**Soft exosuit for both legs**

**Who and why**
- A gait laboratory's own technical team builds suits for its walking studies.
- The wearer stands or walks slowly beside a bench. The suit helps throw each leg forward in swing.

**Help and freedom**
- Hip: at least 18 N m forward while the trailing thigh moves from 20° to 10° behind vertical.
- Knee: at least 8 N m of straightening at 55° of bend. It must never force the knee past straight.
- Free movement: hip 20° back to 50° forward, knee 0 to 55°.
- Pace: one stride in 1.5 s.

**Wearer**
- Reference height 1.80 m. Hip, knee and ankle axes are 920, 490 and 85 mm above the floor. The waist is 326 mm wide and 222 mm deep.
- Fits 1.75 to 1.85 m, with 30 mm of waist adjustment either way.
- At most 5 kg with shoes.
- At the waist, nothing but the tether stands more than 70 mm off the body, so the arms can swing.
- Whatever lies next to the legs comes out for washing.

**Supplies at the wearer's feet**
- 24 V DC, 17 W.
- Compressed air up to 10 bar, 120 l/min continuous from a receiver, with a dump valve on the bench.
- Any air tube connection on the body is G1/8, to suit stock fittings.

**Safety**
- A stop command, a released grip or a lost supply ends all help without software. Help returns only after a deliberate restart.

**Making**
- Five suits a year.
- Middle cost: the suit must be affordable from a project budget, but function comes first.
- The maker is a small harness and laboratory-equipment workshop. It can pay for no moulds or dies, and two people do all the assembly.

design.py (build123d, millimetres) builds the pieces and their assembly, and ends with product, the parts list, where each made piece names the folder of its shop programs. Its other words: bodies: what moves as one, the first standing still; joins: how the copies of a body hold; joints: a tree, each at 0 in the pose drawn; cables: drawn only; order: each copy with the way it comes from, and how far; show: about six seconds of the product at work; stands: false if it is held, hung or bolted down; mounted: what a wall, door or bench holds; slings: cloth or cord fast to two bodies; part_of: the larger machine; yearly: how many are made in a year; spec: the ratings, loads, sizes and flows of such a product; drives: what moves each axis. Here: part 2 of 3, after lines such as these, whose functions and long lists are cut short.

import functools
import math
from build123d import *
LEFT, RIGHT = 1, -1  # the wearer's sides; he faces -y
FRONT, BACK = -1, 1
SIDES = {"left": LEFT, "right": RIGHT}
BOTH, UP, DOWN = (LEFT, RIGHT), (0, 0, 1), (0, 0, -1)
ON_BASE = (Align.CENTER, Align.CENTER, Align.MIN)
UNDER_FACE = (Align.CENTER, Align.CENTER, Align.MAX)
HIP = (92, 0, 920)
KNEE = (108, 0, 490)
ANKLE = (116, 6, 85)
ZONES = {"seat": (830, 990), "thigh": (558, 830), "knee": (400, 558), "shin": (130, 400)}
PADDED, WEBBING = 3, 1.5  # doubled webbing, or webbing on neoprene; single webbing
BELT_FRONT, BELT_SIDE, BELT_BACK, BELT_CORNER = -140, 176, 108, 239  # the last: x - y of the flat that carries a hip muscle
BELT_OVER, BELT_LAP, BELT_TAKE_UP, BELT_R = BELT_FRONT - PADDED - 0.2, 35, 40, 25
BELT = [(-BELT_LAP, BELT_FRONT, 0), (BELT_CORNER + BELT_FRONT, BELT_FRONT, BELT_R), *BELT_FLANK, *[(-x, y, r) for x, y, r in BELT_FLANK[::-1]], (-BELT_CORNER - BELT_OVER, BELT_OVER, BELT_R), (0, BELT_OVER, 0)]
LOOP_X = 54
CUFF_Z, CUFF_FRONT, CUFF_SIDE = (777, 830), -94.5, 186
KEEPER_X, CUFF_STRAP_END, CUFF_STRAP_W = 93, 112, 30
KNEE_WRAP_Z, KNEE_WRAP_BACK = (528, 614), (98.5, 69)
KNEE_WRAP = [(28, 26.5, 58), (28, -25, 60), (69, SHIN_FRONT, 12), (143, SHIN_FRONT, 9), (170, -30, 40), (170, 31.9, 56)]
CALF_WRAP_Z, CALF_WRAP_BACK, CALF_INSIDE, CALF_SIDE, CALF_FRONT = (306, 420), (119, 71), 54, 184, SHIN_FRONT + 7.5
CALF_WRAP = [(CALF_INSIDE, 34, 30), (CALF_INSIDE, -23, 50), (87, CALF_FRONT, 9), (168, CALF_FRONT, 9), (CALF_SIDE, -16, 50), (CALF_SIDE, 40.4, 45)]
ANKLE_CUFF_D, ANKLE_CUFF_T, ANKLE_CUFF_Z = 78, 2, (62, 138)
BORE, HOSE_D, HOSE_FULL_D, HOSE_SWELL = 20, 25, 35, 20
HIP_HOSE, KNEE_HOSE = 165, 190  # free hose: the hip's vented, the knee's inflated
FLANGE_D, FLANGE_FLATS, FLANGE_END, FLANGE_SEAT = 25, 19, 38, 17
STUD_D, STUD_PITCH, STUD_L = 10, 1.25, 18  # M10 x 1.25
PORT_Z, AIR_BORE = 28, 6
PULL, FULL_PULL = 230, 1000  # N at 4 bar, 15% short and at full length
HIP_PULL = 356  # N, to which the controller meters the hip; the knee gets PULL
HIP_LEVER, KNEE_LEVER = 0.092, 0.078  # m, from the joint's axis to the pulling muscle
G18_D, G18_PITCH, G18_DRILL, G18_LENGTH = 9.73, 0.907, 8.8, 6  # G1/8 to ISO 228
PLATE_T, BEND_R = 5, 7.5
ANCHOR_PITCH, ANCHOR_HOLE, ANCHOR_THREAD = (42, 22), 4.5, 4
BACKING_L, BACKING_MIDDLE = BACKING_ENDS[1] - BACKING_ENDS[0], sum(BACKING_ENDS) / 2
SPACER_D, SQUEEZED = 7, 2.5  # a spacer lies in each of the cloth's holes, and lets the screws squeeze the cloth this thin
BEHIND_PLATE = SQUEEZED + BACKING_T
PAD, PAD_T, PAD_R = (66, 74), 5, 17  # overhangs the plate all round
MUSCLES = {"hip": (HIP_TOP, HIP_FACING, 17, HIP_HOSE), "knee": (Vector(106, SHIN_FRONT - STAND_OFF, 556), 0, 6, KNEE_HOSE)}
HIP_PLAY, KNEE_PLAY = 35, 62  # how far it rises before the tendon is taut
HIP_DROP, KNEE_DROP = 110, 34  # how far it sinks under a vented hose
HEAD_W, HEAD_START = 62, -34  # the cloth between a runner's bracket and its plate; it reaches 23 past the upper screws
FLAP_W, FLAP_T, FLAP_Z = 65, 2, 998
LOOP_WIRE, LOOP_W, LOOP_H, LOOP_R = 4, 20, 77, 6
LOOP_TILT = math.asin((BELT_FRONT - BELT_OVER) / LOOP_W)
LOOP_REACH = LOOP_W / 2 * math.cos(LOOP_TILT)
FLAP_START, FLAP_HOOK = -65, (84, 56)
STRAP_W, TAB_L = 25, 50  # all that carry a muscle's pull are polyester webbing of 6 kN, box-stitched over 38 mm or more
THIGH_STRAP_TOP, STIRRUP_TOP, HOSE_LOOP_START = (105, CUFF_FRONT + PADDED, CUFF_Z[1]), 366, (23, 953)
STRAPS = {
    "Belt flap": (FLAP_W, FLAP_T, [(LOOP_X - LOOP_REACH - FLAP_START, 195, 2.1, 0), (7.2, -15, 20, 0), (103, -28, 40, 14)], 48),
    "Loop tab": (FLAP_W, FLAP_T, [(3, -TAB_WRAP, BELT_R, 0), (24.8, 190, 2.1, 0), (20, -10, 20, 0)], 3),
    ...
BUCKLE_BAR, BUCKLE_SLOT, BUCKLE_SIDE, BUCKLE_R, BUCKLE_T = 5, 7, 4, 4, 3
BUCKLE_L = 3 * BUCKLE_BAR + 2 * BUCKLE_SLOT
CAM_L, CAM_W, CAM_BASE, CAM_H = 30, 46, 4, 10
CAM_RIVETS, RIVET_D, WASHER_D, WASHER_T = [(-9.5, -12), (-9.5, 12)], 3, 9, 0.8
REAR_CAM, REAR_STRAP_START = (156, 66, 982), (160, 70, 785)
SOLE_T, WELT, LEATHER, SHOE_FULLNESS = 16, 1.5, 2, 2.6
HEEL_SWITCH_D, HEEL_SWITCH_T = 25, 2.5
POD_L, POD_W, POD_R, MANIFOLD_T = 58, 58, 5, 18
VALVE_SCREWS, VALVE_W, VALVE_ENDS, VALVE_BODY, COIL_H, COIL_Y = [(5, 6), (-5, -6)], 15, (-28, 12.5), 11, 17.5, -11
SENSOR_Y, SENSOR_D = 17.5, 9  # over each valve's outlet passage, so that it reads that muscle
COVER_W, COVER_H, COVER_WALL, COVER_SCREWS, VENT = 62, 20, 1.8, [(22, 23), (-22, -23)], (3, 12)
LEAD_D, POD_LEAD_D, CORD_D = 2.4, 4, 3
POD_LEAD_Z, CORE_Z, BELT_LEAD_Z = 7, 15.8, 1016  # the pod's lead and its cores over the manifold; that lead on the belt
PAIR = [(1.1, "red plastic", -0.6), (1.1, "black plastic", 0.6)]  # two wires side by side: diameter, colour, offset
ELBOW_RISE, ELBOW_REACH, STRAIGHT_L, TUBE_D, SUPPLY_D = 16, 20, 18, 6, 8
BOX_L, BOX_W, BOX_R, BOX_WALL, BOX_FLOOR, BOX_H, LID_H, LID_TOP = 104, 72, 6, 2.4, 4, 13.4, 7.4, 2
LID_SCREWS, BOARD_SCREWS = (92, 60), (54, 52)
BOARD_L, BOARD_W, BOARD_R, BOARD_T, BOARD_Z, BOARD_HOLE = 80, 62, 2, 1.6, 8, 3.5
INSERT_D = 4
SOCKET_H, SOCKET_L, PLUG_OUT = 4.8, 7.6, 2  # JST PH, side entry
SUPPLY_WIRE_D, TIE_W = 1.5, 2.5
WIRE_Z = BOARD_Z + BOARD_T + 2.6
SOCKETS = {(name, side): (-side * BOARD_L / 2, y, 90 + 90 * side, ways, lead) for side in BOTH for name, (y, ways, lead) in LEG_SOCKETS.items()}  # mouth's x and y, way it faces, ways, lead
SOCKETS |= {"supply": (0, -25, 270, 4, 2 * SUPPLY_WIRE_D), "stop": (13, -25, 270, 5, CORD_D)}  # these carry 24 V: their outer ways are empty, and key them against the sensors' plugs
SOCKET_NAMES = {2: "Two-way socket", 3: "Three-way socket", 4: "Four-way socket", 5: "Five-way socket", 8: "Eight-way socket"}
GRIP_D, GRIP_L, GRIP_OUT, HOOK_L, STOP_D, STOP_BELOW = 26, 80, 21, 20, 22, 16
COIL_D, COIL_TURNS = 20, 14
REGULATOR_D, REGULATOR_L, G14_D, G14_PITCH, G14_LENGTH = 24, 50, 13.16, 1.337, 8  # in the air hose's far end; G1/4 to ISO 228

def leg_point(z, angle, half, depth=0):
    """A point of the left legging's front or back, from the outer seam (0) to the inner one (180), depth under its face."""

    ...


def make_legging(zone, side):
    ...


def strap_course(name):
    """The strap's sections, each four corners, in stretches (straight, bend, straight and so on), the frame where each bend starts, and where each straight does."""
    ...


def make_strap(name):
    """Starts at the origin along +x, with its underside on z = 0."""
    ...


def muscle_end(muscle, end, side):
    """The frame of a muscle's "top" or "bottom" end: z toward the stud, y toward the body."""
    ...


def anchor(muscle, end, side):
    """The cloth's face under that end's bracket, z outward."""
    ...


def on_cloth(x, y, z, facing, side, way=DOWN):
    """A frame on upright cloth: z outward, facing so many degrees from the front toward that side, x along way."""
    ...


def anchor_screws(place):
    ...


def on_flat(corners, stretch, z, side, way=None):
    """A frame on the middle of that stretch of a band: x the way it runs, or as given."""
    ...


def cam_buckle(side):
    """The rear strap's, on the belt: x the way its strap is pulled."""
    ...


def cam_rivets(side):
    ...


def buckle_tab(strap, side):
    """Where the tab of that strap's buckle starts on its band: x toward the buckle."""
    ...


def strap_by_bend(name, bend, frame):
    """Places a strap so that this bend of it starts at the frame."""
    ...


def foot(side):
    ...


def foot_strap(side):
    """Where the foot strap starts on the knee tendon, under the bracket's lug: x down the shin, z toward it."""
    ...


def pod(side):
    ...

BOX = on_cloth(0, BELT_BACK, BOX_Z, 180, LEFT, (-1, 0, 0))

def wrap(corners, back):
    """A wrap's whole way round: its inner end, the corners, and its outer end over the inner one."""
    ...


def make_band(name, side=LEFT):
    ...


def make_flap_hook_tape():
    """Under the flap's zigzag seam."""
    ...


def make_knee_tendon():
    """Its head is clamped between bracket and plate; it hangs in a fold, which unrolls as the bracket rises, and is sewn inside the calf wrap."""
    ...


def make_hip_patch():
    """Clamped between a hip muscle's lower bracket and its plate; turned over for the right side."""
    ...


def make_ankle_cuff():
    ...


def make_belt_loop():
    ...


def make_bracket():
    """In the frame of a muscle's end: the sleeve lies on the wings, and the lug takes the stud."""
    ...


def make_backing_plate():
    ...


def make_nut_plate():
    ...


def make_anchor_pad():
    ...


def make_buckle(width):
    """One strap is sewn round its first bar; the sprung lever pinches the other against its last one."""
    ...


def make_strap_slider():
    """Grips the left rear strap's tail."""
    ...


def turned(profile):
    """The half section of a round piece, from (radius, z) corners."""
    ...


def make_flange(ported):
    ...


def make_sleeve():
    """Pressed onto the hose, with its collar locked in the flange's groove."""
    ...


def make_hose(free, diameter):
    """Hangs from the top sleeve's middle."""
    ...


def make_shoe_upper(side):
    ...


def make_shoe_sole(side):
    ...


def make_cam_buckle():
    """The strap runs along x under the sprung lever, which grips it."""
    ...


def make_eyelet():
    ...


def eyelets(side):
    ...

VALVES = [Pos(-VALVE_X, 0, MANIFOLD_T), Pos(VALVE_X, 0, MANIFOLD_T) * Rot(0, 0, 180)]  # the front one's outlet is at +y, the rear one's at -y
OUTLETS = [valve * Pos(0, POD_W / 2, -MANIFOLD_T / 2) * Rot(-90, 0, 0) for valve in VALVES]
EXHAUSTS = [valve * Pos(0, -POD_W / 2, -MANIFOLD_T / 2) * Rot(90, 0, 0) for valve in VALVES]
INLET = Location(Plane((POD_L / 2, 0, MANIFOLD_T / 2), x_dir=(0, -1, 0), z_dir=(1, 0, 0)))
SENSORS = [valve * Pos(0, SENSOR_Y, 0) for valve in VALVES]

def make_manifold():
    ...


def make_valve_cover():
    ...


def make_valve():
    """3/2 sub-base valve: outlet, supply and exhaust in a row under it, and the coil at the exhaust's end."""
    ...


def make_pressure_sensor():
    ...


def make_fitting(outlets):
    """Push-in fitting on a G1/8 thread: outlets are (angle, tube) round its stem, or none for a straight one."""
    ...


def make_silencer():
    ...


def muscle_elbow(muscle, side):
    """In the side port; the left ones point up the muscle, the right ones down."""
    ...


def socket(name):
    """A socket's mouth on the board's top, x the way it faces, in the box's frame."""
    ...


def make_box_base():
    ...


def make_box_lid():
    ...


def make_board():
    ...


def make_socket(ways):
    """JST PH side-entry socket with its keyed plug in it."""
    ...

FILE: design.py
def make_hand_switch():
    """Hangs by its hook, which lies on the z axis; a trigger in front, the start button over it, and a seat for the stop button behind."""
    with BuildPart() as grip:
        with Locations((GRIP_OUT, 0, 5)):
            Cylinder(GRIP_D / 2, GRIP_L, align=UNDER_FACE)
        fillet(grip.edges().filter_by(GeomType.CIRCLE), 4)
        with Locations((0, 0, 5)):
            Cylinder(SUPPLY_D / 2, HOOK_L, align=UNDER_FACE)
            Box(GRIP_OUT, SUPPLY_D - 1, 5, align=(Align.MIN, Align.CENTER, Align.MAX))
        with Locations((GRIP_OUT, GRIP_D / 2, -GRIP_L / 2 - 5)):
            Box(10, 8, GRIP_L / 2)
        with Locations(Plane((GRIP_OUT, 0, -STOP_BELOW + 5), z_dir=(0, 1, 0))):
            Cylinder(4, GRIP_D / 2 + 2, align=ON_BASE)
            Cylinder(7, GRIP_D / 2, align=UNDER_FACE)
    return grip.part


def make_stop_button():
    r = STOP_D / 2
    with BuildPart() as button:
        revolve(turned([(0, 0), (5, 0), (5, 4), (r, 4), (r, 8), (r - 3, 10), (0, 11)]), Axis.Z)
    return button.part


# ---------------------------------------------------------------- small bought parts
def make_disc(diameter, height, bore=0, align=ON_BASE):
    with BuildPart() as disc:
        Cylinder(diameter / 2, height, align=align)
        if bore:
            Hole(bore / 2)
    return disc.part


def make_gyro():
    with BuildPart() as gyro:
        with BuildSketch():
            RectangleRounded(10, 16, 1.5)
        extrude(amount=4)
    return gyro.part


def make_tag(height, length, bore=TUBE_D, wall=0.8, head=1):
    """A tape flag or cable tie round a tube or lead that runs along z."""
    with BuildPart() as tag:
        Cylinder(bore / 2 + wall, height)
        Box(length, head, height, align=(Align.MIN, Align.CENTER, Align.CENTER))
        Hole(bore / 2)
    return tag.part


def make_plug(diameter, length, pin, pin_length):
    """On the floor at a cable's end, which it meets at the origin."""
    with BuildPart() as plug:
        Cylinder(diameter / 2, length, align=ON_BASE)
        Cylinder(pin / 2, length + pin_length, align=ON_BASE)
    return plug.part


def make_line_regulator():
    """On the floor at the air hose's end, which it meets at the origin."""
    with BuildPart() as regulator:
        Cylinder(SUPPLY_D / 2 + 3, 10, align=ON_BASE)
        with Locations((0, 0, 10)):
            Cylinder(REGULATOR_D / 2, REGULATOR_L - 10, align=ON_BASE)
        with Locations((0, 0, REGULATOR_L)):
            Cylinder(G14_D / 2, G14_LENGTH + 2, align=UNDER_FACE, mode=Mode.SUBTRACT)
    return regulator.part


def make_air_coupling():
    with BuildPart() as coupling:
        add(make_plug(16, 8, 7, 16))
        Cylinder(G14_D / 2, G14_LENGTH, align=UNDER_FACE)
    return coupling.part


def make_screw(size, length, head, height, key):
    with BuildPart() as screw:
        if height < size:  # ISO 7380
            revolve(turned([(0, 0), (head / 2, 0), (head / 2, 0.15 * height), (0.42 * head, 0.55 * height), (0.22 * head, height), (0, height)]), Axis.Z)
        else:  # ISO 4762
            Cylinder(head / 2, height, align=ON_BASE)
        Cylinder(size / 2, length, align=UNDER_FACE)
        with BuildSketch(Plane.XY.offset(height)):
            RegularPolygon(key / 2, 6, major_radius=False)
        extrude(amount=-0.6 * height, mode=Mode.SUBTRACT)
    return screw.part


def make_nut():
    with BuildPart() as nut:
        with BuildSketch():
            RegularPolygon(16 / 2, 6, major_radius=False)
        extrude(amount=8.4)
        with Locations((0, 0, 8.4)):
            Cone(7.5, 6.4, 3, align=ON_BASE)
        Hole(STUD_D / 2)
    return nut.part


def make_rivet():
    grip, r = CAM_BASE - 2 + PADDED + WASHER_T, RIVET_D / 2
    with BuildPart() as rivet:
        revolve(turned([(0, 1.8), (1.6, 1.4), (2.6, 0), (r, 0), (r, -grip), (2.6, -grip), (1.6, -grip - 1.4), (0, -grip - 1.8)]), Axis.Z)
    return rivet.part


# ---------------------------------------------------------------- places of the copies
ENDS = [(muscle, end, side) for muscle in MUSCLES for end in ("top", "bottom") for side in BOTH]
ANCHORS = [*[anchor(*end) for end in ENDS], BOX, pod(LEFT), pod(RIGHT)]
PLATES = [anchor(*end) * Rot(0, 0, 180 * (end[:2] == ("hip", "top"))) for end in ENDS]  # each with its long end on the cloth
BUCKLED = [(strap, side) for strap in ("Side strap", "Hip tendon", "Stirrup") for side in BOTH]
FLAP = on_cloth(FLAP_START, BELT_OVER, FLAP_Z, 0, LEFT, (1, 0, 0))
TAB_START = strap_by_bend("Loop tab", 1, on_cloth(LOOP_X + LOOP_REACH, BELT_FRONT, FLAP_Z, 0, LEFT, (-1, 0, 0)))
LOOP = on_cloth(LOOP_X, (BELT_FRONT + BELT_OVER - LOOP_WIRE) / 2 - FLAP_T, FLAP_Z, math.degrees(LOOP_TILT), LEFT, (math.cos(LOOP_TILT), math.sin(LOOP_TILT), 0))
TAIL = on_cloth(*REAR_STRAP_START, 135, LEFT, UP) * strap_course("Rear strap left")[2][-1]
POD_STRAIGHTS = [pod(LEFT) * OUTLETS[0], pod(LEFT) * OUTLETS[1], pod(RIGHT) * OUTLETS[0]]
POD_ELBOWS = [pod(RIGHT) * OUTLETS[1], pod(RIGHT) * INLET]
TEE = pod(LEFT) * INLET
HOSE_TIE, HOSE_DROP = [Vector(*list((TEE * Pos(0, 0, ELBOW_RISE)).position)[:2], HOSE_LOOP_START[1] + way * (STRAPS["Hose loop"][0] + TIE_W) / 2) for way in (1, -1)]  # over and under the hose loop
HAND_SWITCH = Pos(-HOSE_TIE.X, HOSE_TIE.Y, HOSE_TIE.Z - TIE_W / 2) * Rot(0, 0, 180)
PLUGGED = {ways: [name for name, (_, _, _, count, _) in SOCKETS.items() if count == ways] for ways in SOCKET_NAMES}


def either_way(side):
    """Turns a piece that serves both sides over, for the right one."""
    return Rot(0, 90 - 90 * side, 0)


def keeper(side):
    return strap_by_bend("Keeper", 2, on_cloth(KEEPER_X, CUFF_FRONT - WEBBING, sum(CUFF_Z) / 2 - STRAPS["Keeper"][2][2][0] / 2, 0, side))


def pads(side):
    """Behind the hip runner, inside the knee wrap, and inside the calf wrap over the shin."""
    behind = Pos(0, BACKING_MIDDLE, -BEHIND_PLATE - PAD_T)
    return [anchor("hip", "bottom", side) * behind, anchor("knee", "top", side) * behind, knee_tendon(side) * Pos(STRAPS["Knee tendon"][2][0][0] - 85, 0, -BEHIND_PLATE - PADDED - PAD_T) * Rot(0, 0, 90)]


def knee_tendon(side):
    return anchor("knee", "bottom", side) * Pos(0, HEAD_START, -PADDED) * Rot(0, 0, 90)


def buckle_fold(strap, side):
    """Where a strap turns round its buckle's last bar."""
    return buckle_tab(strap, side) * Pos(TAB_L + BUCKLE_BAR + 2 * BUCKLE_SLOT, 0, 0) * Rot(0, 0, 180)


def strap_buckle(strap, side):
    return buckle_tab(strap, side) * Pos(TAB_L + BUCKLE_L / 2 - BUCKLE_BAR, 0, WEBBING + BUCKLE_T) * Rot(180, 0, 0)


def foot_fold(side):
    return foot_strap(side) * strap_course("Foot strap")[1][1]


def shoe_strap(name):
    return strap_by_bend(f"Shoe strap {name}", 1, foot_fold(SIDES[name]) * Pos(BUCKLE_BAR + 2 * BUCKLE_SLOT, 0, 2 * WEBBING + BUCKLE_T) * Rot(0, 180, 0))


def lead_loops(side):
    """Where the leads are held to belt, cuff, knee wrap and calf wrap: x across the lead."""
    return [on_flat(BELT, 4, BELT_LEAD_Z, side, UP), on_cloth(CUFF_SIDE, 28, sum(CUFF_Z) / 2, 90, side, (0, 1, 0)), on_flat(KNEE_WRAP, 1, KNEE_WRAP_Z[1] - 7, side), on_flat(CALF_WRAP, 1, CALF_WRAP_Z[0] + 7, side)]


def gyro(side):
    return anchor("knee", "top", side) * Pos(0, FLANGE_END + PLATE_T + 7, 0) * Rot(0, 0, 90)


def heel_switch(side):
    """On the stirrup."""
    return Pos(side * ANKLE[0], ANKLE[1], SOLE_T + WEBBING)


# ---------------------------------------------------------------- tubes and wires
def mouth(fitting, outlet=None, inside=8):
    """A point in a fitting's socket, and the way out: its outlet at that angle, or the straight one's."""
    frame = Plane(fitting * (Pos(0, 0, STRAIGHT_L) if outlet is None else Pos(0, 0, ELBOW_RISE) * Rot(0, 0, outlet) * Rot(0, 90, 0) * Pos(0, 0, ELBOW_REACH)))
    return frame.origin - frame.z_dir * inside, frame.z_dir


def leaving(body, fitting, outlet=None):
    return [(body, *mouth(fitting, outlet)), (body, *mouth(fitting, outlet, -2))]


def entering(body, fitting, outlet=None):
    return [(body, point, -way) for _, point, way in leaving(body, fitting, outlet)[::-1]]


def along_x(body, frame, *distances):
    return [(body, (frame * Pos(x, 0, 0)).position, Plane(frame).x_dir) for x in distances]


def from_socket(name, offset=0):
    return along_x("pelvis", BOX * socket(name) * Pos(0, offset, WIRE_Z - BOARD_Z - BOARD_T), PLUG_OUT, 14)


def by(body, side, *points):
    """Points given for the left side; three more numbers give the way there."""
    return [(body, Vector(side * p[0], *p[1:3]), Vector(side * p[3], *p[4:]) if p[3:] else None) for p in points]


def over_leg(body, side, *places, gap=4):
    """Points that lie close over the leggings: height, angle from the outer seam, front or back."""
    return by(body, side, *[tuple(leg_point(*place, -gap)) for place in places])


def through_loop(body, loop, way, offset=0):
    """Straight through a lead loop, along its y or against it, whichever lies nearer to way."""
    along = Plane(loop).y_dir * math.copysign(1, Plane(loop).y_dir.dot(Vector(way)))
    return [(body, (loop * Pos(offset, 0, POD_LEAD_D / 2)).position + along * reach, along) for reach in (-6, 6)]


def cable(diameter, finish, *stretches):
    stops = [stop for stretch in stretches for stop in stretch]
    points = [point for _, point, _ in stops]
    ways = [way or (points[k + 1] - point).normalized() + (point - points[k - 1]).normalized() for k, (_, point, way) in enumerate(stops)]
    return {"d": diameter, "finish": finish, "through": [[body, list(point), list(way.normalized())] for (body, point, _), way in zip(stops, ways)]}


def pod_leads(side):
    """One sheathed lead, from the box through a loop on the belt and into the valve cover; there, a pair of its cores to each coil and three to each pressure sensor."""
    entry = pod(side) * Pos(POD_L / 2, 0, MANIFOLD_T + POD_LEAD_Z) * Rot(0, 0, 180)
    leads = [cable(POD_LEAD_D, "black plastic", from_socket(("pod", side)), by("pelvis", side, (76, 117, 1004)), through_loop("pelvis", lead_loops(side)[0], (side, 0, 0)),
                   by("pelvis", side, (139, 88, BELT_LEAD_Z), (168, 68, BELT_LEAD_Z), (193, 60, 1004)), along_x("pelvis", entry, -10, 6))]
    for valve in VALVES:
        middle = pod(side) * valve * Pos(0, 0, CORE_Z)
        for diameter, finish, offset, end in [*[(*wire, COIL_Y) for wire in PAIR], (1.6, "grey plastic", 0, SENSOR_Y - SENSOR_D / 2)]:
            way = Plane(middle).y_dir * math.copysign(1, end)
            between_coils = along_x("pelvis", entry * Pos(0, offset, CORE_Z - POD_LEAD_Z), 14)
            leads.append(cable(diameter, finish, along_x("pelvis", entry * Pos(0, offset, 0), 6), between_coils, [("pelvis", (middle * Pos(offset, end, 0)).position, way)]))
    return leads


def leg_leads(name, side):
    """Under the rear strap's slack, in a loop round the hip's axis, and round the back of the thigh: one to the gyro above the knee, one down the stirrup to the switch under the heel."""
    thigh, shank, shoe = f"{name} thigh", f"{name} shank", f"{name} foot"
    sensor, (_, on_cuff, on_knee, on_calf) = gyro(side) * Pos(0, 0, 2), lead_loops(side)
    heel, behind = heel_switch(side) * Rot(0, 0, 90 - side * 110), ANKLE[1] + (STRAP_W + LEAD_D) / 2
    round_thigh = [(742, 58, BACK), (728, 100, BACK), (714, 145, BACK), (706, 180, BACK)]
    bight = [(61, -40, 398), (51, -6, 388), (51, 16, 370), (51, -6, 352), (61, -40, 342)]  # on the calf wrap's inner side: slack for the bent knee
    return [
        cable(LEAD_D, "red plastic", from_socket(("gyro", side)), by("pelvis", side, (92, 120, 955), (132, 106, 926), (170, 68, 926), (192, 36, 927), (198, 12, 932)),
              by(thigh, side, (200, -2, 914), (198, 16, 878)), through_loop(thigh, on_cuff, DOWN, LEAD_D / 2), by(thigh, side, (186, 36, 768)),
              over_leg(thigh, side, *round_thigh, (700, 135, FRONT), (684, 95, FRONT), gap=5), by(thigh, side, (122, -84, 650), (108, -84, 626)), [(thigh, (sensor * Pos(5, 0, 0)).position, -Plane(sensor).x_dir)]),
        cable(LEAD_D, "#4a3028 plastic", from_socket(("heel", side)), by("pelvis", side, (82, 119, 946), (130, 108, 922), (170, 68, 922), (195, 38, 923), (202, 12, 932)),
              by(thigh, side, (204, -4, 912), (201, 13, 874)), through_loop(thigh, on_cuff, DOWN, -LEAD_D / 2), by(thigh, side, (187, 33, 766)),
              over_leg(thigh, side, *[(z - 4, *rest) for z, *rest in round_thigh], (690, 135, FRONT), (650, 112, FRONT), gap=5), through_loop(thigh, on_knee, DOWN), by(thigh, side, (52, -61, 530), (70, -63, 495)),
              by(shank, side, (77, -63, 425), *bight), through_loop(shank, on_calf, DOWN), by(shank, side, (60, -22, 272), (60, 6, 240), (68, behind, 190)),
              by(shoe, side, (76, behind, 130, *DOWN), (76, behind, 64, *DOWN), (86, behind, 28)), [(shoe, (heel * Pos(-HEEL_SWITCH_D / 2, 0, HEEL_SWITCH_T / 2)).position, Plane(heel).x_dir)]),
    ]


def return_cord(name, side):
    """Shock cord, 160 long when free and good for 125% of stretch, sewn to the hip patch and the knee wrap's lower edge: its few newtons draw the runner down, and keep the vented hose straight"""
    start, end = anchor("hip", "bottom", side) * Pos(-side * 26, 25, CORD_D / 2), on_flat(KNEE_WRAP, 4, KNEE_WRAP_Z[0] + 5, side) * Pos(-15, 0, CORD_D / 2)
    return cable(CORD_D, "black fabric", [(f"{name} hip runner", start.position, Vector(DOWN)), (f"{name} thigh", end.position, Vector(DOWN))])


def coiled_cord():
    """From the box to the hand switch; it pulls out to an arm's length."""
    axis = Plane((-40, 135, 915), x_dir=(0, 1, 0), z_dir=(-2, 0, -1)).location
    turns = [("pelvis", (axis * Rot(0, 0, 90 * k) * Pos(COIL_D / 2, 0, 1.5 * k)).position, None) for k in range(4 * COIL_TURNS + 1)]
    return cable(CORD_D, "black plastic", from_socket("stop"), turns, by("pelvis", RIGHT, (150, 128, 850), (172, 104, 835), (194, 64, 850)), [("pelvis", (HAND_SWITCH * Pos(GRIP_OUT, 0, 5 - GRIP_L)).position, Vector(UP))])


AIR_PLUG, RED_PLUG, BLACK_PLUG = (-40, 560, REGULATOR_D / 2), (-470, -35, 4), (-470, 112, 4)  # the tether ends in plugs near the feet
CLEAR_TUBE, TO_THE_RIGHT = "#e4e6e4 plastic", (-1, 0, 0)

# Supply rails, both from the bench, which is left out with its compressor, filter and dump valve:
#   air, 120 l/min: coupling, a regulator in the hose that is fixed at 4 bar and relieves, 8 mm hose, tee, both manifolds' galleries, four 3/2 valves, 6 mm tubes, muscles
#   24 V, 0.7 A: red and black leads, 1 A fuse, reverse diode; through the hand switch's stop button and trigger, and a relay, to the four coils, 167 mA each
#   5 V, 40 mA: the board's regulator, to the controller and the sensors
# Each coil has a transistor, a flyback diode and two cores of its pod's lead. The controller pulses it, to meter the muscle's pressure as that muscle's own sensor reads it.
# Each of the four pressure sensors, two gyros and two heel switches has an analogue input of its own.
CABLES = [
    cable(SUPPLY_D, "black rubber", leaving("pelvis", TEE, 0), by("pelvis", LEFT, (*HOSE_TIE, *DOWN), (*HOSE_DROP, *DOWN), (204, 60, 895), (222, 88, 835), (244, 135, 715), (262, 155, 560), (264, 170, 400), (252, 225, 200), (215, 300, 50), (150, 420, 6), (50, 535, 8), (*AIR_PLUG, *TO_THE_RIGHT))),
    cable(TUBE_D, "black plastic", leaving("pelvis", TEE, 180), by("pelvis", LEFT, (166, 70, 1034, -0.7, 0.7, -0.05), (128, 99, 1033), (60, 115, 1031)), by("pelvis", RIGHT, (60, 115, 1031), (128, 99, 1033), (166, 70, 1034, 0.7, -0.7, 0.05)),
          entering("pelvis", POD_ELBOWS[1], 0)),
    cable(TUBE_D, CLEAR_TUBE, leaving("pelvis", POD_STRAIGHTS[0]), by("pelvis", LEFT, (191, -14, 1078), (181, -51, 1113), (161, -94, 1095)), entering("pelvis", muscle_elbow("hip", LEFT), 0)),
    cable(TUBE_D, CLEAR_TUBE, leaving("pelvis", POD_STRAIGHTS[2]), by("pelvis", RIGHT, (208, -30, 907), (207, -68, 938), (181, -88, 985)), entering("pelvis", muscle_elbow("hip", RIGHT), 0)),
    cable(TUBE_D, CLEAR_TUBE, leaving("pelvis", POD_STRAIGHTS[1]), by("pelvis", LEFT, (192, -16, 908), (174, -60, 901)), by("left thigh", LEFT, (140, -106, 866), (128, -116, 820), (123, -106, 760), (125, -98, 670)),
          entering("left thigh", muscle_elbow("knee", LEFT), 0)),
    cable(TUBE_D, CLEAR_TUBE, leaving("pelvis", POD_ELBOWS[0], 0), by("pelvis", RIGHT, (186, -48, 998), (178, -60, 940)), by("right thigh", RIGHT, (150, -92, 885), (146, -112, 830), (148, -100, 760), (160, -78, 660), (174, -82, 575), (156, -97, 543, -1, -0.2, 0)),
          entering("right thigh", muscle_elbow("knee", RIGHT), 0)),
    *[lead for name, side in SIDES.items() for lead in (*pod_leads(side), *leg_leads(name, side), return_cord(name, side))],
    coiled_cord(),
    cable(SUPPLY_WIRE_D, "red plastic", from_socket("supply", -SUPPLY_WIRE_D / 2), by("pelvis", LEFT, (50, 132, 905), (170, 128, 862), (220, 126, 790), (216, 112, 672), (209, 100, 574), (196, 96, 431), (165, 150, 200), (120, 262, 30), (62, 322, 1), (12, 296, 1), (0, 240, 1), (-8, 175, 1),
                                                           (35, 148, 1), (76, 182, 1), (30, 220, 3.5), (-45, 192, 1), (-175, 112, 1), (-370, 25, 1), (*RED_PLUG, *TO_THE_RIGHT))),
    cable(SUPPLY_WIRE_D, "black plastic", from_socket("supply", SUPPLY_WIRE_D / 2), by("pelvis", LEFT, (48, 134, 902), (168, 130, 859), (218, 128, 788), (220, 116, 672), (214, 104, 574), (201, 100, 431), (180, 160, 200), (185, 262, 30), (240, 270, 1), (262, 215, 1), (185, 146, 1), (110, 200, 1),
                                                              (85, 290, 3.5), (-65, 292, 6), (-190, 190, 1), (-330, 152, 1), (*BLACK_PLUG, *TO_THE_RIGHT))),
]


def on_tube(number, stop, way):
    """Where a tag sits on one of the tubes, pointing that way."""
    _, point, along = CABLES[number]["through"][stop]
    return Location(Plane(point, x_dir=Vector(along).cross(Vector(way)).cross(Vector(along)), z_dir=along))


def behind_wall(name):
    """Where a lead's tie stops against the inside of the box."""
    x, y, facing, *_ = SOCKETS[name]
    wall = BOX_W / 2 + y if facing == 270 else BOX_L / 2 - abs(x)
    return BOX * socket(name) * Pos(wall - BOX_WALL - TIE_W / 2, 0, WIRE_Z - BOARD_Z - BOARD_T) * Rot(0, -90, 0) * Rot(0, 0, 90)


def on_floor(point):
    return Location(Plane(point, z_dir=TO_THE_RIGHT))


if __name__ == "__main__":
    bracket, backing, nut_plate, pad, cam, rivet, nut = make_bracket(), make_backing_plate(), make_nut_plate(), make_anchor_pad(), make_cam_buckle(), make_rivet(), make_nut()
    sleeve, ported, blind, hip_hose, knee_hose = make_sleeve(), make_flange(True), make_flange(False), make_hose(HIP_HOSE, HOSE_D), make_hose(KNEE_HOSE, HOSE_FULL_D)
    ankle_cuff, eyelet, switch, gyro_module = make_ankle_cuff(), make_eyelet(), make_disc(HEEL_SWITCH_D, HEEL_SWITCH_T), make_gyro()
    patch, tendon, buckle, foot_buckle = make_hip_patch(), make_knee_tendon(), make_buckle(STRAP_W), make_buckle(STRAPS["Foot strap"][0])
    manifold, cover, valve, sensor, silencer = make_manifold(), make_valve_cover(), make_valve(), make_pressure_sensor(), make_silencer()
    straight, elbow, insert, sockets = make_fitting([]), make_fitting([(0, TUBE_D)]), make_disc(INSERT_D, 4, 3, UNDER_FACE), {ways: make_socket(ways) for ways in SOCKET_NAMES}
    anchor_screw, pod_screw, valve_screw = make_screw(4, 12, 7.6, 2.2, 2.5), make_screw(4, 25, 7.6, 2.2, 2.5), make_screw(2.5, 16, 4.5, 2.5, 2)
    cover_screw, board_screw, lid_screw = [make_screw(3, length, 5.7, 1.65, 2) for length in (25, 6, 12)]
    label, tie, banana = make_tag(16, 26), make_tag(3.5, 36), make_plug(8, 28, 4, 18)
    spacer, washer = make_disc(SPACER_D, SQUEEZED, ANCHOR_HOLE), make_disc(WASHER_D, WASHER_T, RIVET_D + 0.2)
    lead_tie, pod_tie, supply_tie = [make_tag(TIE_W, lead / 2 + 3, lead, 1, 3) for lead in (LEAD_D, POD_LEAD_D, CORD_D)]
    board_spots, lid_spots = [GridLocations(*pitch, 2, 2).local_locations for pitch in (BOARD_SCREWS, LID_SCREWS)]
    assembly = Compound(children=[
        Pos() * make_legging("seat", LEFT),  # Legging seat left-1
        Pos() * make_legging("seat", RIGHT),  # Legging seat right-1
        Pos() * make_legging("thigh", LEFT),  # Legging thigh left-1
        Pos() * make_legging("thigh", RIGHT),  # Legging thigh right-1
        Pos() * make_legging("knee", LEFT),  # Legging knee left-1
        Pos() * make_legging("knee", RIGHT),  # Legging knee right-1
        Pos() * make_legging("shin", LEFT),  # Legging shin left-1
        Pos() * make_legging("shin", RIGHT),  # Legging shin right-1
        *[foot(s) * Pos(0, 0, ANKLE_CUFF_Z[0]) * ankle_cuff for s in BOTH],  # Ankle cuff
        Pos() * make_band("Waist belt"),  # Waist belt-1
        Pos() * make_band("Belt liner"),  # Belt liner-1
        FLAP * make_strap("Belt flap"),  # Belt flap-1
        FLAP * strap_course("Belt flap")[2][2] * Pos(FLAP_HOOK[0] / 2 + 6, 0, FLAP_T) * make_flap_hook_tape(),  # Flap hook tape-1
        TAB_START * make_strap("Loop tab"),  # Loop tab-1
        LOOP * make_belt_loop(),  # Belt loop-1
        Pos() * make_band("Thigh cuff", LEFT),  # Thigh cuff left-1
        Pos() * make_band("Thigh cuff", RIGHT),  # Thigh cuff right-1
        Pos() * make_band("Knee wrap", LEFT),  # Knee wrap left-1
        Pos() * make_band("Knee wrap", RIGHT),  # Knee wrap right-1
        Pos() * make_band("Calf wrap", LEFT),  # Calf wrap left-1
        Pos() * make_band("Calf wrap", RIGHT),  # Calf wrap right-1
        *[Pos(0, 0, sum(CUFF_Z) / 2) * either_way(s) * make_band("Cuff hook tape") for s in BOTH],  # Cuff hook tape
        *[Pos(s * x, y, sum(z) / 2) * make_band("Wrap hook tape") for (x, y), z in ((KNEE_WRAP_BACK, KNEE_WRAP_Z), (CALF_WRAP_BACK, CALF_WRAP_Z)) for s in BOTH],  # Wrap hook tape
        on_flat(wrap(CALF_WRAP, CALF_WRAP_BACK), 8, 365, RIGHT) * Rot(0, 0, 180) * Pos(-9, 0, 0) * make_strap("Calf tab"),  # Calf tab-1
        *[Pos(0, 0, sum(CUFF_Z) / 2) * either_way(s) * make_band("Cuff strap") for s in BOTH],  # Cuff strap
        *[keeper(s) * make_strap("Keeper") for s in BOTH],  # Keeper
        *[strap_by_bend("Side strap", 2, buckle_fold("Side strap", s)) * make_strap("Side strap") for s in BOTH],  # Side strap
        on_cloth(*REAR_STRAP_START, 135, LEFT, UP) * make_strap("Rear strap left"),  # Rear strap left-1
        on_cloth(*REAR_STRAP_START, 135, RIGHT, UP) * make_strap("Rear strap right"),  # Rear strap right-1
        TAIL * Pos(45, 0, WEBBING / 2) * make_strap_slider(),  # Strap slider-1
        *[on_cloth(*THIGH_STRAP_TOP, 180, s) * make_strap("Thigh strap") for s in BOTH],  # Thigh strap
        *[anchor("hip", "bottom", s) * Pos(0, 0, -PADDED / 2) * either_way(s) * patch for s in BOTH],  # Hip patch
        strap_by_bend("Hip tendon left", -2, buckle_fold("Hip tendon", LEFT)) * make_strap("Hip tendon left"),  # Hip tendon left-1
        strap_by_bend("Hip tendon right", -2, buckle_fold("Hip tendon", RIGHT)) * make_strap("Hip tendon right"),  # Hip tendon right-1
        *[knee_tendon(s) * tendon for s in BOTH],  # Knee tendon
        *[on_cloth(CALF_INSIDE + PADDED, ANKLE[1], STIRRUP_TOP, 90, s) * make_strap("Stirrup") for s in BOTH],  # Stirrup
        *[buckle_tab(*b) * make_strap("Buckle tab") for b in BUCKLED],  # Buckle tab
        *[strap_buckle(*b) * buckle for b in BUCKLED],  # Strap buckle
        *[on_cloth(BELT_SIDE, *HOSE_LOOP_START, 90, s, (0, 1, 0)) * make_strap("Hose loop") for s in BOTH],  # Hose loop
        *[strap_by_bend("Lead loop", 2, loop * Pos(2, 0, POD_LEAD_D)) * make_strap("Lead loop") for s in BOTH for loop in lead_loops(s)],  # Lead loop
        *[cam_buckle(s) * cam for s in BOTH],  # Cam buckle
        *[p * Pos(0, 0, CAM_BASE - 2) * rivet for s in BOTH for p in cam_rivets(s)],  # Rivet
        *[p * Pos(0, 0, -PADDED - WASHER_T) * washer for s in BOTH for p in cam_rivets(s)],  # Rivet washer
        *[foot_strap(s) * make_strap("Foot strap") for s in BOTH],  # Foot strap
        *[foot_fold(s) * Pos(BUCKLE_L / 2 - BUCKLE_BAR, 0, WEBBING) * foot_buckle for s in BOTH],  # Foot buckle
        shoe_strap("left") * make_strap("Shoe strap left"),  # Shoe strap left-1
        shoe_strap("right") * make_strap("Shoe strap right"),  # Shoe strap right-1
        *[muscle_end(*e) * bracket for e in ENDS],  # Bracket
        *[p * Pos(0, 0, -BEHIND_PLATE) * backing for p in PLATES],  # Backing plate
        *[a * Pos(0, 0, -BEHIND_PLATE) * nut_plate for a in ANCHORS[len(ENDS):]],  # Nut plate
        *[p * Pos(0, 0, -SQUEEZED) * spacer for a in ANCHORS for p in anchor_screws(a)],  # Spacer
        *[pads(s)[k] * pad for k in range(3) for s in BOTH],  # Anchor pad
        *[p * Pos(0, 0, BOX_FLOOR if a is BOX else PLATE_T) * anchor_screw for a in ANCHORS[:9] for p in anchor_screws(a)],  # Anchor screw
        *[anchor("knee", "top", s) * Rot(0, 0, turn) * Pos(11, 0, PLATE_T) * make_strap("Wing tape") for s in BOTH for turn in (0, 180)],  # Wing tape
        *[muscle_end(m, "top", s) * Rot(0, 0, 90 - 90 * s) * ported for m in MUSCLES for s in BOTH],  # Muscle ported end
        *[muscle_end(m, "bottom", s) * blind for m in MUSCLES for s in BOTH],  # Muscle blind end
        *[muscle_end(*e) * sleeve for e in ENDS],  # Muscle sleeve
        *[muscle_end("hip", "top", s) * hip_hose for s in BOTH],  # Hip muscle hose
        *[muscle_end("knee", "top", s) * knee_hose for s in BOTH],  # Knee muscle hose
        *[muscle_end(*e) * Pos(0, 0, FLANGE_END + PLATE_T) * nut for e in ENDS],  # Stud nut
        *[p * elbow for p in [muscle_elbow(m, s) for m in MUSCLES for s in BOTH] + POD_ELBOWS],  # Elbow
        *[p * straight for p in POD_STRAIGHTS],  # Straight fitting
        TEE * make_fitting([(0, SUPPLY_D), (180, TUBE_D)]),  # Supply tee-1
        *[pod(s) * manifold for s in BOTH],  # Manifold
        *[p * Pos(0, 0, MANIFOLD_T) * pod_screw for s in BOTH for p in anchor_screws(pod(s))],  # Manifold screw
        *[pod(s) * v * valve for s in BOTH for v in VALVES],  # Valve
        *[pod(s) * v * Pos(x, y, VALVE_BODY) * valve_screw for s in BOTH for v in VALVES for x, y in VALVE_SCREWS],  # Valve screw
        *[pod(s) * e * silencer for s in BOTH for e in EXHAUSTS],  # Silencer
        *[pod(s) * p * sensor for s in BOTH for p in SENSORS],  # Pressure sensor
        *[pod(s) * Pos(0, 0, MANIFOLD_T) * cover for s in BOTH],  # Valve cover
        *[pod(s) * Pos(x, y, MANIFOLD_T + COVER_H) * cover_screw for s in BOTH for x, y in COVER_SCREWS],  # Cover screw
        BOX * make_box_base(),  # Box base-1
        *[BOX * p * Pos(0, 0, z) * insert for spots, z in ((board_spots, BOARD_Z), (lid_spots, BOX_H)) for p in spots],  # Insert
        BOX * Pos(0, 0, BOARD_Z) * make_board(),  # Board-1
        *[BOX * p * Pos(0, 0, BOARD_Z + BOARD_T) * board_screw for p in board_spots],  # Board screw

        *[BOX * socket(name) * sockets[2] for name in PLUGGED[2]],  # Two-way socket
        *[BOX * socket(name) * sockets[3] for name in PLUGGED[3]],  # Three-way socket
        *[BOX * socket(name) * sockets[4] for name in PLUGGED[4]],  # Four-way socket
        *[BOX * socket(name) * sockets[5] for name in PLUGGED[5]],  # Five-way socket
        *[BOX * socket(name) * sockets[8] for name in PLUGGED[8]],  # Eight-way socket
        BOX * Pos(0, 0, BOX_H) * make_box_lid(),  # Box lid-1
        *[BOX * p * Pos(0, 0, BOX_H + LID_H) * lid_screw for p in lid_spots],  # Lid screw
        HAND_SWITCH * make_hand_switch(),  # Hand switch-1
        HAND_SWITCH * Pos(GRIP_OUT, -GRIP_D / 2, 5 - STOP_BELOW) * Rot(90, 0, 0) * make_stop_button(),  # Stop button-1
        *[gyro(s) * gyro_module for s in BOTH],  # Gyro
        *[heel_switch(s) * switch for s in BOTH],  # Heel switch
        *[on_tube(*place) * label for place in ((2, 4, (1, 0, -1)), (3, 4, (-1, 0, 1)))],  # Tube label
        *[on_tube(*place) * tie for place in ((4, 8, (1, 0, 0)), (5, 10, (-1, 0, 0)), (3, 3, (-1, 0, -1)))],  # Cable tie
        *[behind_wall((name, s)) * lead_tie for s in BOTH for name in ("gyro", "heel")],  # Lead tie
        *[p * pod_tie for s in BOTH for p in (behind_wall(("pod", s)), pod(s) * Pos(POD_L / 2 - COVER_WALL - TIE_W / 2, 0, MANIFOLD_T + POD_LEAD_Z) * Rot(0, -90, 0))],  # Pod lead tie
        *[behind_wall(name) * supply_tie for name in ("supply", "stop")],  # Supply tie
        Pos(HOSE_TIE) * Rot(0, 0, 45) * make_tag(TIE_W, 8, SUPPLY_D, 1, 4),  # Hose tie-1
        on_floor(AIR_PLUG) * make_line_regulator(),  # Line regulator-1
        on_floor(AIR_PLUG) * Pos(0, 0, REGULATOR_L) * make_air_coupling(),  # Air coupling-1
        on_floor(RED_PLUG) * banana,  # Red plug-1
        on_floor(BLACK_PLUG) * banana,  # Black plug-1
        foot(LEFT) * make_shoe_sole(LEFT),  # Shoe sole left-1
        foot(RIGHT) * make_shoe_sole(RIGHT),  # Shoe sole right-1
        foot(LEFT) * make_shoe_upper(LEFT),  # Shoe upper left-1
        foot(RIGHT) * make_shoe_upper(RIGHT),  # Shoe upper right-1
        *[p * eyelet for s in BOTH for p in eyelets(s)],  # Shoe eyelet
    ])


# ---------------------------------------------------------------- product
def made(name, material, finish, **more):
    return {name: {"folder": name.lower().replace(" ", "_"), "material": material, "finish": finish, **more}}


def bought(name, sold_as, material, finish, grams, **more):
    return {name: {"bought": sold_as, "material": material, "finish": finish, "grams": grams, **more}}


def thread(male, d, pitch, start, end):
    return {"male": male, "d": d, "pitch": pitch, "from": start, "to": end}


def copies(name, *numbers):
    return [f"{name}-{n}" for n in numbers]


def two(name, group):
    return copies(name, 2 * group - 1, 2 * group)


def four(name, group):
    return copies(name, *range(4 * group - 3, 4 * group + 1))


BLACK_CLOTH, RED_CLOTH, ALUMINIUM = "#17171a fabric", "#b3202f fabric", "aluminium 6061-T6"
MUSCLE = "pneumatic muscle actuator, 20 mm bore, pressed ends, 6 bar, 1500 N"
SHOES, LEGGINGS = "laced shoe, 255 mm long", "running tights with ankle cuffs, stretch knit"
STUD = thread(True, STUD_D, STUD_PITCH, [0, 0, FLANGE_END + STUD_L], [0, 0, FLANGE_END])
G18 = [thread(True, G18_D, G18_PITCH, [0, 0, 0], [0, 0, -G18_LENGTH])]
STOP = "hand switch with three-position enabling trigger, start button and latching stop button, 24 V 2 A"
PIECES = {}
for piece in [
    *[made(f"{name} {side}", "fabric", BLACK_CLOTH) for name in ("Thigh cuff", "Knee wrap", "Calf wrap", "Rear strap", "Shoe strap", "Hip tendon") for side in SIDES],
    *[made(name, "fabric", BLACK_CLOTH) for name in ("Cuff strap", "Keeper", "Side strap", "Thigh strap", "Hip patch", "Knee tendon", "Stirrup", "Buckle tab", "Hose loop", "Lead loop", "Calf tab", "Foot strap", "Cuff hook tape", "Wrap hook tape")],
    *[made(name, "fabric", RED_CLOTH) for name in ("Waist belt", "Belt flap", "Flap hook tape", "Loop tab")],
    made("Wing tape", "fabric", "#ddd3a4 fabric"),
    made("Belt liner", "foam", "#8f1a26 foam"),
    made("Anchor pad", "foam", "black foam"),
    made("Bracket", "aluminium 5052-H32", "aluminium"),
    *[made(name, ALUMINIUM, "aluminium") for name in ("Backing plate", "Nut plate")],
    made("Manifold", ALUMINIUM, "#1c1c1e anodised"),
    *[made(name, "PETG", "black plastic") for name in ("Valve cover", "Box base", "Box lid")],
    made("Board", "FR4", "green"),
    *[bought(f"Legging {zone} {side}", LEGGINGS, "fabric", BLACK_CLOTH, grams) for zone, grams in zip(ZONES, (21, 33, 15, 21)) for side in SIDES],
    bought("Ankle cuff", LEGGINGS, "fabric", BLACK_CLOTH, 7),
    bought("Muscle ported end", MUSCLE, ALUMINIUM, "aluminium", 55, threads=[STUD, thread(False, G18_D, G18_PITCH, [FLANGE_FLATS / 2, 0, PORT_Z], [FLANGE_FLATS / 2 - G18_LENGTH - 2, 0, PORT_Z])]),
    bought("Muscle blind end", MUSCLE, ALUMINIUM, "aluminium", 60, threads=[STUD]),
    bought("Muscle sleeve", MUSCLE, ALUMINIUM, "aluminium", 23),
    bought("Hip muscle hose", MUSCLE, "rubber CR", "#232527 rubber", 37),
    bought("Knee muscle hose", MUSCLE, "rubber CR", "#2e3033 rubber", 48),
    # each fitting's captive sealing ring lies undrawn under its hexagon
    bought("Elbow", "push-in elbow G1/8 for 6 mm tube, with sealing ring", "brass C360", "nickel", 13, threads=G18),
    bought("Straight fitting", "push-in fitting G1/8 for 6 mm tube, with sealing ring", "brass C360", "nickel", 9, threads=G18),
    bought("Supply tee", "push-in tee G1/8 for 8 and 6 mm tube, with sealing ring", "PBT-GF30", "black plastic", 14, threads=G18),
    bought("Silencer", "sintered silencer G1/8", "sintered bronze", "bronze", 7, threads=G18),
    bought("Valve", "3/2 fast-switching solenoid valve, direct-acting, normally closed, 15 mm sub-base with gasket, 24 V 4 W, 200 l/min, 0 to 7 bar", "PBT-GF30", "dark grey plastic", 38),
    bought("Pressure sensor", "pressure sensor M5 with sealing ring, 0 to 10 bar, 5 V", "stainless steel 304", "stainless steel", 6, threads=[thread(True, 5, 0.8, [0, 0, 0], [0, 0, -4])]),
    bought("Gyro", "potted rate gyro module, analogue, 5 V", "ABS", "black plastic", 1),
    bought("Heel switch", "force-sensing resistor 25 mm in a self-adhesive pad", "PET", "grey plastic", 1),
    *[bought(name, f"JST PH socket S{ways}B-PH-K with plug PHR-{ways}, 2 A", "PA6", "white plastic", (ways + 1) / 10) for ways, name in SOCKET_NAMES.items()],
    bought("Hand switch", STOP, "PA6", "black plastic", 36),
    bought("Stop button", STOP, "PA6", "red plastic", 3),
    bought("Cam buckle", "cam buckle clip for 38 mm webbing, 700 N", "acetal (POM)", "black plastic", 10),
    bought("Strap buckle", "cam buckle clip for 25 mm webbing, 2500 N", "aluminium 7075-T6", "#1c1c1e anodised", 12),
    bought("Foot buckle", "cam buckle clip for 20 mm webbing, 700 N", "zinc", "nickel", 14),
    bought("Strap slider", "strap end clip for 38 mm webbing", "acetal (POM)", "black plastic", 3),
    bought("Belt loop", "welded rectangular ring for 65 mm webbing, 4 mm hard-drawn wire, 600 N", "stainless steel 304", "stainless steel", 18),
    bought("Spacer", "spacer sleeve 7 x 4.5 x 2.5", ALUMINIUM, "aluminium", 0.2),
    bought("Rivet washer", "washer 3.2 x 9 x 0.8, ISO 7093", "stainless steel 304", "stainless steel", 0.3),
    *[bought(f"Shoe upper {side}", SHOES, "leather", "#1b1d21 leather", 150) for side in SIDES],
    *[bought(f"Shoe sole {side}", SHOES, "rubber", "black rubber", 220) for side in SIDES],
    bought("Shoe eyelet", SHOES, "brass C260", "nickel", 0.2),
    *[{name: {"bought": size}} for name, size in {"Manifold screw": "ISO7380 M4x25", "Valve screw": "ISO4762 M2.5x16", "Board screw": "ISO7380 M3x6", "Lid screw": "ISO7380 M3x12",
                                                  "Cover screw": "ISO7380 M3x25", "Stud nut": "ISO10511 M10x1.25", "Rivet": "RIVET 3x6", "Insert": "INSERT M3x4"}.items()],
    {"Anchor screw": {"bought": "ISO7380 M4x12", "finish": "zinc steel"}},
    bought("Tube label", "masking tape flag", "card", "#ddd3a4 paint", 0.4),
    bought("Cable tie", "cable tie 3.5 mm", "PA6", "white plastic", 0.2),
    *[bought(name, "cable tie 2.5 mm", "PA6", "black plastic", 0.1) for name in ("Lead tie", "Pod lead tie", "Supply tie", "Hose tie")],
    bought("Line regulator", "in-line pressure regulator, fixed at 4 bar, relieving, 16 bar inlet, G1/4 to 8 mm hose", ALUMINIUM, "aluminium", 45, threads=[thread(False, G14_D, G14_PITCH, [0, 0, REGULATOR_L], [0, 0, REGULATOR_L - G14_LENGTH - 2])]),
    bought("Air coupling", "quick coupling plug G1/4, with sealing ring", "brass C360", "nickel", 22, threads=[thread(True, G14_D, G14_PITCH, [0, 0, 0], [0, 0, -G14_LENGTH])]),
    *[bought(f"{colour.title()} plug", f"{colour} laboratory plug 4 mm, 24 V", "PA6", f"{colour} plastic", 3) for colour in ("red", "black")],
]:
    PIECES |= piece


def at_bracket(number):
    """What one of the eight brackets brings to its body."""
    return [f"Bracket-{number}", f"Backing plate-{number}", f"Muscle sleeve-{number}", f"Stud nut-{number}", *four("Anchor screw", number), *four("Spacer", number)]


def put(names, way=None, travel=40):
    names = [names] if isinstance(names, str) else names
    return {"put": names} if way is None else {"put": names, "in_place": way} if isinstance(way, str) else {"put": names, "from": list(way), "travel": travel}


def outward(place):
    return Plane(place).z_dir


def backing_steps(number):
    inside = -outward(ANCHORS[number - 1])
    plate = f"Backing plate-{number}" if number <= len(ENDS) else f"Nut plate-{number - len(ENDS)}"
    return [put(plate, inside, 15), put(four("Spacer", number), -inside, 10)]


def built_aside(name, steps, way, travel=60):
    return [{"group": name, "steps": steps}, put(f"@{name}", way, travel)]


def buckle_steps(number):
    return built_aside(f"buckle {number}", [put(f"Strap buckle-{number}"), put(f"Buckle tab-{number}", "threaded")], outward(buckle_tab(*BUCKLED[number - 1])), 20)


def muscle_steps(muscle, side, number):
    """A muscle between its two brackets."""
    ends = [ENDS.index((muscle, end, side)) + 1 for end in ("top", "bottom")]
    steps = [put([f"{muscle.title()} muscle hose-{2 - number % 2}", f"Muscle ported end-{number}", f"Muscle blind end-{number}", *copies("Muscle sleeve", *ends)])]
    return steps + [put(f"{name}-{e}", outward(muscle_end(*ENDS[e - 1])), 75) for e in ends for name in ("Bracket", "Stud nut")]


AHEAD, BEHIND = (0, -1, 0), (0, 1, 0)
BODIES, JOINS, JOINTS, SLINGS, DRIVES = {"pelvis": ["Waist belt-1"]}, [], [], [], []
BELT_STEPS, LEG_STEPS, POD_STEPS, KNIT_PARTS, SHOE_STEPS = [], [], [], [], []
for n, (side, s) in enumerate(SIDES.items(), 1):
    thigh, shank, shoe, hip_runner, knee_runner = [f"{side} {body}" for body in ("thigh", "shank", "foot", "hip runner", "knee runner")]
    cuff, knee_wrap, calf_wrap, upper, sole, rear_strap, lace_strap, hip_tendon = [f"{name} {side}-1" for name in ("Thigh cuff", "Knee wrap", "Calf wrap", "Shoe upper", "Shoe sole", "Rear strap", "Shoe strap", "Hip tendon")]
    seat_knit, thigh_knit, knee_knit, shin_knit = [f"Legging {zone} {side}-1" for zone in ZONES]
    side_strap, thigh_strap, hip_patch, shin_tendon, stirrup, elastic = [f"{name}-{n}" for name in ("Side strap", "Thigh strap", "Hip patch", "Knee tendon", "Stirrup", "Foot strap")]
    shoe_parts, tapes, calf_tab, loops = [sole, upper, *copies("Shoe eyelet", *range(12 * n - 11, 12 * n + 1))], two("Wing tape", n), ["Calf tab-1"] * (s == RIGHT), four("Lead loop", n)
    BODIES[thigh] = [knee_wrap, cuff, seat_knit, thigh_knit, knee_knit, thigh_strap, hip_tendon, f"Cuff strap-{n}", f"Keeper-{n}", f"Cuff hook tape-{n}", f"Wrap hook tape-{n}", *copies("Buckle tab", n, n + 2), *copies("Strap buckle", n, n + 2), *loops[1:3],
                     *at_bracket(n + 4), f"Anchor pad-{n + 2}", f"Muscle ported end-{n + 2}", f"Hip muscle hose-{n}", f"Elbow-{n + 2}", f"Gyro-{n}", f"Cable tie-{n}", *tapes]
    BODIES[shank] = [calf_wrap, shin_knit, f"Ankle cuff-{n}", f"Knee muscle hose-{n}", shin_tendon, stirrup, f"Wrap hook tape-{n + 2}", f"Buckle tab-{n + 4}", f"Strap buckle-{n + 4}", f"Anchor pad-{n + 4}", loops[3], *calf_tab]
    BODIES[shoe] = [*shoe_parts, lace_strap, f"Foot buckle-{n}", f"Heel switch-{n}"]
    BODIES[hip_runner] = [*at_bracket(n + 2), hip_patch, f"Anchor pad-{n}", f"Muscle blind end-{n}"]
    BODIES[knee_runner] = [*at_bracket(n + 6), elastic, f"Muscle blind end-{n + 2}"]
    SLINGS += [[name, "pelvis", thigh] for name in (seat_knit, side_strap, rear_strap)] + [[f"Hip muscle hose-{n}", "pelvis", hip_runner], [hip_tendon, thigh, hip_runner]]
    SLINGS += [[knee_knit, thigh, shank], [f"Knee muscle hose-{n}", thigh, knee_runner], [shin_tendon, knee_runner, shank], [elastic, knee_runner, shoe]] + [[name, shank, shoe] for name in (f"Ankle cuff-{n}", stirrup)]

    # Positive: thigh forward, knee bent, toes up, runner up. The pivots are the wearer's bones, and his own muscles move the ankle; the knit only bends with them
    # Hip: vented, the hose and the tendon's 35 mm reach to 21 degrees back; its buckle lets out 15 more for 30. Filled there, it pulls the thigh to upright, and is spent.
    # Knee: vented, 224 mm of hose and the tendon's 62 reach over the kneecap to 65 degrees. Filled there, it pulls to 35 degrees, and is spent long before the knee is straight.
    # Past those angles each runner sinks down its limb, and the leg swings on by itself. The suit is for standing and walking: at 65 degrees the cuff meets the belt.
    JOINTS += [
        {"name": f"{side} hip", "type": "hinge", "on": "pelvis", "moves": thigh, "at": [s * HIP[0], *HIP[1:]], "axis": [-1, 0, 0], "range": [-30, 65], "flexes": seat_knit},
        {"name": f"{side} knee", "type": "hinge", "on": thigh, "moves": shank, "at": [s * KNEE[0], *KNEE[1:]], "axis": [1, 0, 0], "range": [0, 65], "flexes": knee_knit},
        {"name": f"{side} ankle", "type": "hinge", "on": shank, "moves": shoe, "at": [s * ANKLE[0], *ANKLE[1:]], "axis": [-1, 0, 0], "range": [-20, 15], "flexes": f"Ankle cuff-{n}", "holds_by": "load"},
        {"name": hip_runner, "type": "slide", "on": thigh, "moves": hip_runner, "at": list(ANCHORS[n + 1].position), "axis": list(UP), "range": [-HIP_DROP, HIP_PLAY], "holds_by": "load"},
        {"name": knee_runner, "type": "slide", "on": shank, "moves": knee_runner, "at": list(ANCHORS[n + 5].position), "axis": list(-Plane(ANCHORS[n + 5]).y_dir), "range": [-KNEE_DROP, KNEE_PLAY], "holds_by": "load"},
    ]
    # Rated: the working pull, to which the controller meters the pressure; the soft wraps lose nearly half. The hip's pull fades before 10 degrees back.
    DRIVES += [
        {"joint": f"{side} hip", "by": [f"Muscle ported end-{n}", f"Hip muscle hose-{n}"], "rated": round(0.55 * HIP_PULL * HIP_LEVER), "peak": round(FULL_PULL * HIP_LEVER), "speed": 170},
        {"joint": f"{side} knee", "by": [f"Muscle ported end-{n + 2}", f"Knee muscle hose-{n}"], "rated": round(0.55 * PULL * KNEE_LEVER), "peak": round(FULL_PULL * KNEE_LEVER), "speed": 190},
    ]

    # The hip's pull goes down its tendon to the knee wrap, which wedges on the thigh. The knee's goes up the thigh strap and side strap to the belt, and down the stirrup
    # to the heel, in line with the ankle's axis. The foot strap is elastic, and only draws the knee runner down.
    seams = {"Waist belt-1": (side_strap, f"Hose loop-{n}", loops[0]), cuff: (f"Cuff strap-{n}", f"Keeper-{n}", f"Cuff hook tape-{n}", f"Buckle tab-{n}", rear_strap, thigh_strap, loops[1]),
             knee_wrap: (thigh_strap, f"Wrap hook tape-{n}", f"Buckle tab-{n + 2}", loops[2]), calf_wrap: (shin_tendon, stirrup, f"Wrap hook tape-{n + 2}", f"Buckle tab-{n + 4}", loops[3], *calf_tab),
             hip_patch: (hip_tendon,), shin_tendon: (elastic,), upper: (lace_strap,)}
    JOINS += [[piece, other, "sew"] for piece, others in seams.items() for other in others]
    JOINS += [[f"Strap buckle-{k}", strap, "clamp"] for k, strap in ((n, side_strap), (n + 2, hip_tendon), (n + 4, stirrup))] + [[f"Cam buckle-{n}", rear_strap, "clamp"], [f"Foot buckle-{n}", lace_strap, "clamp"]]
    JOINS += [[f"Buckle tab-{k}", f"Strap buckle-{k}", "tie"] for k in (n, n + 2, n + 4)] + [[elastic, f"Foot buckle-{n}", "tie"]]
    JOINS += [[seat_knit, thigh_knit, "sew"], [thigh_knit, knee_knit, "sew"], [knee_knit, shin_knit, "sew"]]
    JOINS += [[f"Anchor pad-{n}", f"Backing plate-{n + 2}", "glue"], [f"Anchor pad-{n + 2}", f"Backing plate-{n + 4}", "glue"], [f"Anchor pad-{n + 4}", shin_tendon, "glue"]]
    JOINS += [[tape, f"Bracket-{n + 4}", "glue"] for tape in tapes] + [[f"Gyro-{n}", knee_wrap, "glue"], [f"Heel switch-{n}", stirrup, "glue"]]
    JOINS += [[f"Backing plate-{n + k}", cloth, "glue"] for k, cloth in ((2, hip_patch), (4, knee_wrap), (6, shin_tendon))]  # it stays in place while its muscle is changed

    out, behind_cam, from_hip = outward(pod(s)), -outward(cam_buckle(s)), outward(ANCHORS[n - 1])
    BELT_STEPS += [put(f"Hose loop-{n}", out), put(loops[0], outward(lead_loops(s)[0])), put(f"Cam buckle-{n}", -behind_cam), put(two("Rivet washer", n), behind_cam, 15), put(two("Rivet", n), -behind_cam),
                   *backing_steps(n), *backing_steps(9 + n), put(rear_strap, "threaded")]
    knee_steps = [*muscle_steps("knee", s, n + 2), put(four("Spacer", n + 6), BEHIND, 10), put(f"Backing plate-{n + 6}", BEHIND, 15), put(shin_tendon, "threaded"), put(four("Anchor screw", n + 6), AHEAD)]
    hip_steps = [*muscle_steps("hip", s, n), put(hip_patch, -from_hip, 15), put(four("Spacer", n + 2), -from_hip, 10), put(f"Backing plate-{n + 2}", -from_hip, 15), put(four("Anchor screw", n + 2), from_hip), put(f"Anchor pad-{n}", -from_hip, 15)]
    LEG_STEPS += [
        put(cuff, "wound"), put(f"Cuff hook tape-{n}", "threaded"), put(f"Cuff strap-{n}", "wound"), put(f"Keeper-{n}", AHEAD), put(loops[1], out), *buckle_steps(n), put(side_strap, "threaded"), put(thigh_strap, "threaded"),
        put(knee_wrap, "wound"), put(f"Wrap hook tape-{n}", "threaded"), put(loops[2], outward(lead_loops(s)[2])), *buckle_steps(n + 2), *backing_steps(n + 4), put(f"Anchor pad-{n + 2}", BEHIND, 15), put(f"Gyro-{n}", AHEAD),
        *built_aside(f"{side} knee muscle", knee_steps, AHEAD), put(four("Anchor screw", n + 4), AHEAD), put(f"Elbow-{n + 2}", outward(muscle_elbow("knee", s)), 25), put(tapes, "wound"),
        put(calf_wrap, "wound"), put(f"Wrap hook tape-{n + 2}", "threaded"), put(loops[3], outward(lead_loops(s)[3])), *[put(name, TO_THE_RIGHT) for name in calf_tab], *buckle_steps(n + 4),
        put(f"Anchor pad-{n + 4}", BEHIND, 15), put(stirrup, "threaded"), put(f"Heel switch-{n}", UP),
        *built_aside(f"{side} hip muscle", hip_steps, from_hip), put(four("Anchor screw", n), from_hip), put(f"Elbow-{n}", outward(muscle_elbow("hip", s)), 25), put(hip_tendon, "threaded"),
    ]
    fittings = {LEFT: (*copies("Straight fitting", 1, 2), "Supply tee-1"), RIGHT: ("Straight fitting-3", *copies("Elbow", 5, 6))}[s]
    pod_steps = [put(f"Manifold-{n}"), put(two("Pressure sensor", n), out)]
    pod_steps += [put(name, outward(pod(s) * port)) for name, port in zip((*two("Silencer", n), *fittings), (*EXHAUSTS, *OUTLETS, INLET))]
    pod_steps += [put(two("Valve", n), out), put(four("Valve screw", n), out)]
    POD_STEPS += [*built_aside(f"{side} pod", pod_steps, out), put(four("Manifold screw", n), out), put(f"Pod lead tie-{2 * n}", out), put(f"Valve cover-{n}", out), put(two("Cover screw", n), out)]
    KNIT_PARTS += [seat_knit, thigh_knit, knee_knit, shin_knit, f"Ankle cuff-{n}"]
    shoe_steps = [put(shoe_parts), *built_aside(f"{side} shoe strap", [put(f"Foot buckle-{n}"), put(lace_strap, "threaded")], UP)]
    SHOE_STEPS += [*built_aside(f"{side} shoe", shoe_steps, DOWN, 120), put(elastic, "threaded")]

SOCKET_COPIES = [f"{SOCKET_NAMES[ways]}-{k}" for ways, names in PLUGGED.items() for k in range(1, len(names) + 1)]
JOINS += [["Belt liner-1", "Waist belt-1", "glue"], ["Belt flap-1", "Waist belt-1", "sew"], ["Flap hook tape-1", "Belt flap-1", "sew"], ["Loop tab-1", "Waist belt-1", "sew"], ["Strap slider-1", "Rear strap left-1", "clamp"]]
JOINS += [[plate, "Waist belt-1", "glue"] for plate in (*two("Backing plate", 1), *copies("Nut plate", 1, 2, 3))] + [["Hand switch-1", "Hose loop-2", "rests"]]
JOINS += [[f"Insert-{k}", "Box base-1", "press"] for k in range(1, 9)] + [[name, "Board-1", "solder"] for name in SOCKET_COPIES]
BOX_STEPS = [
    *backing_steps(9), *built_aside("box", [put("Box base-1"), put(copies("Insert", *range(1, 9)), BEHIND)], BEHIND), put(four("Anchor screw", 9), BEHIND),
    *built_aside("board", [put("Board-1"), put(SOCKET_COPIES, BEHIND)], BEHIND), put(four("Board screw", 1), BEHIND),
    put([*four("Lead tie", 1), *copies("Pod lead tie", 1, 3), *two("Supply tie", 1)], BEHIND), put("Box lid-1", BEHIND), put(four("Lid screw", 1), BEHIND),
]
GAIT = [  # one leg's stride in six parts: hip, knee, ankle, hip runner, knee runner
    (-20, 35, -15, HIP_PLAY, 19),  # toe off: the hip hose has taken up its tendon, and fills
    (8, 62, 0, 10, KNEE_PLAY),  # it has thrown the thigh forward; the knee hose is at full length, and fills
    (25, 30, 5, -45, 42),  # it has thrown the shank forward
    (22, 0, 0, -45, -33),  # heel strike, both vented
    (3, 8, 5, -6, -21),
    (-14, 4, 12, 25, -27),
]


def gait(part):
    """The right leg is half a stride behind the left."""
    joints = ("hip", "knee", "ankle", "hip runner", "knee runner")
    return {f"{side} {joint}": value for side, lag in (("left", 0), ("right", len(GAIT) // 2)) for joint, value in zip(joints, GAIT[(part + lag) % len(GAIT)])}


def air(inlet, outlet):
    """A passage of a manifold, between two of its ports."""
    start, end = [list((port * Pos(0, 0, -1)).position) for port in (inlet, outlet)]
    return {"of": "air", "bar": 4, "in": start, "out": end, "bore": 2.5}
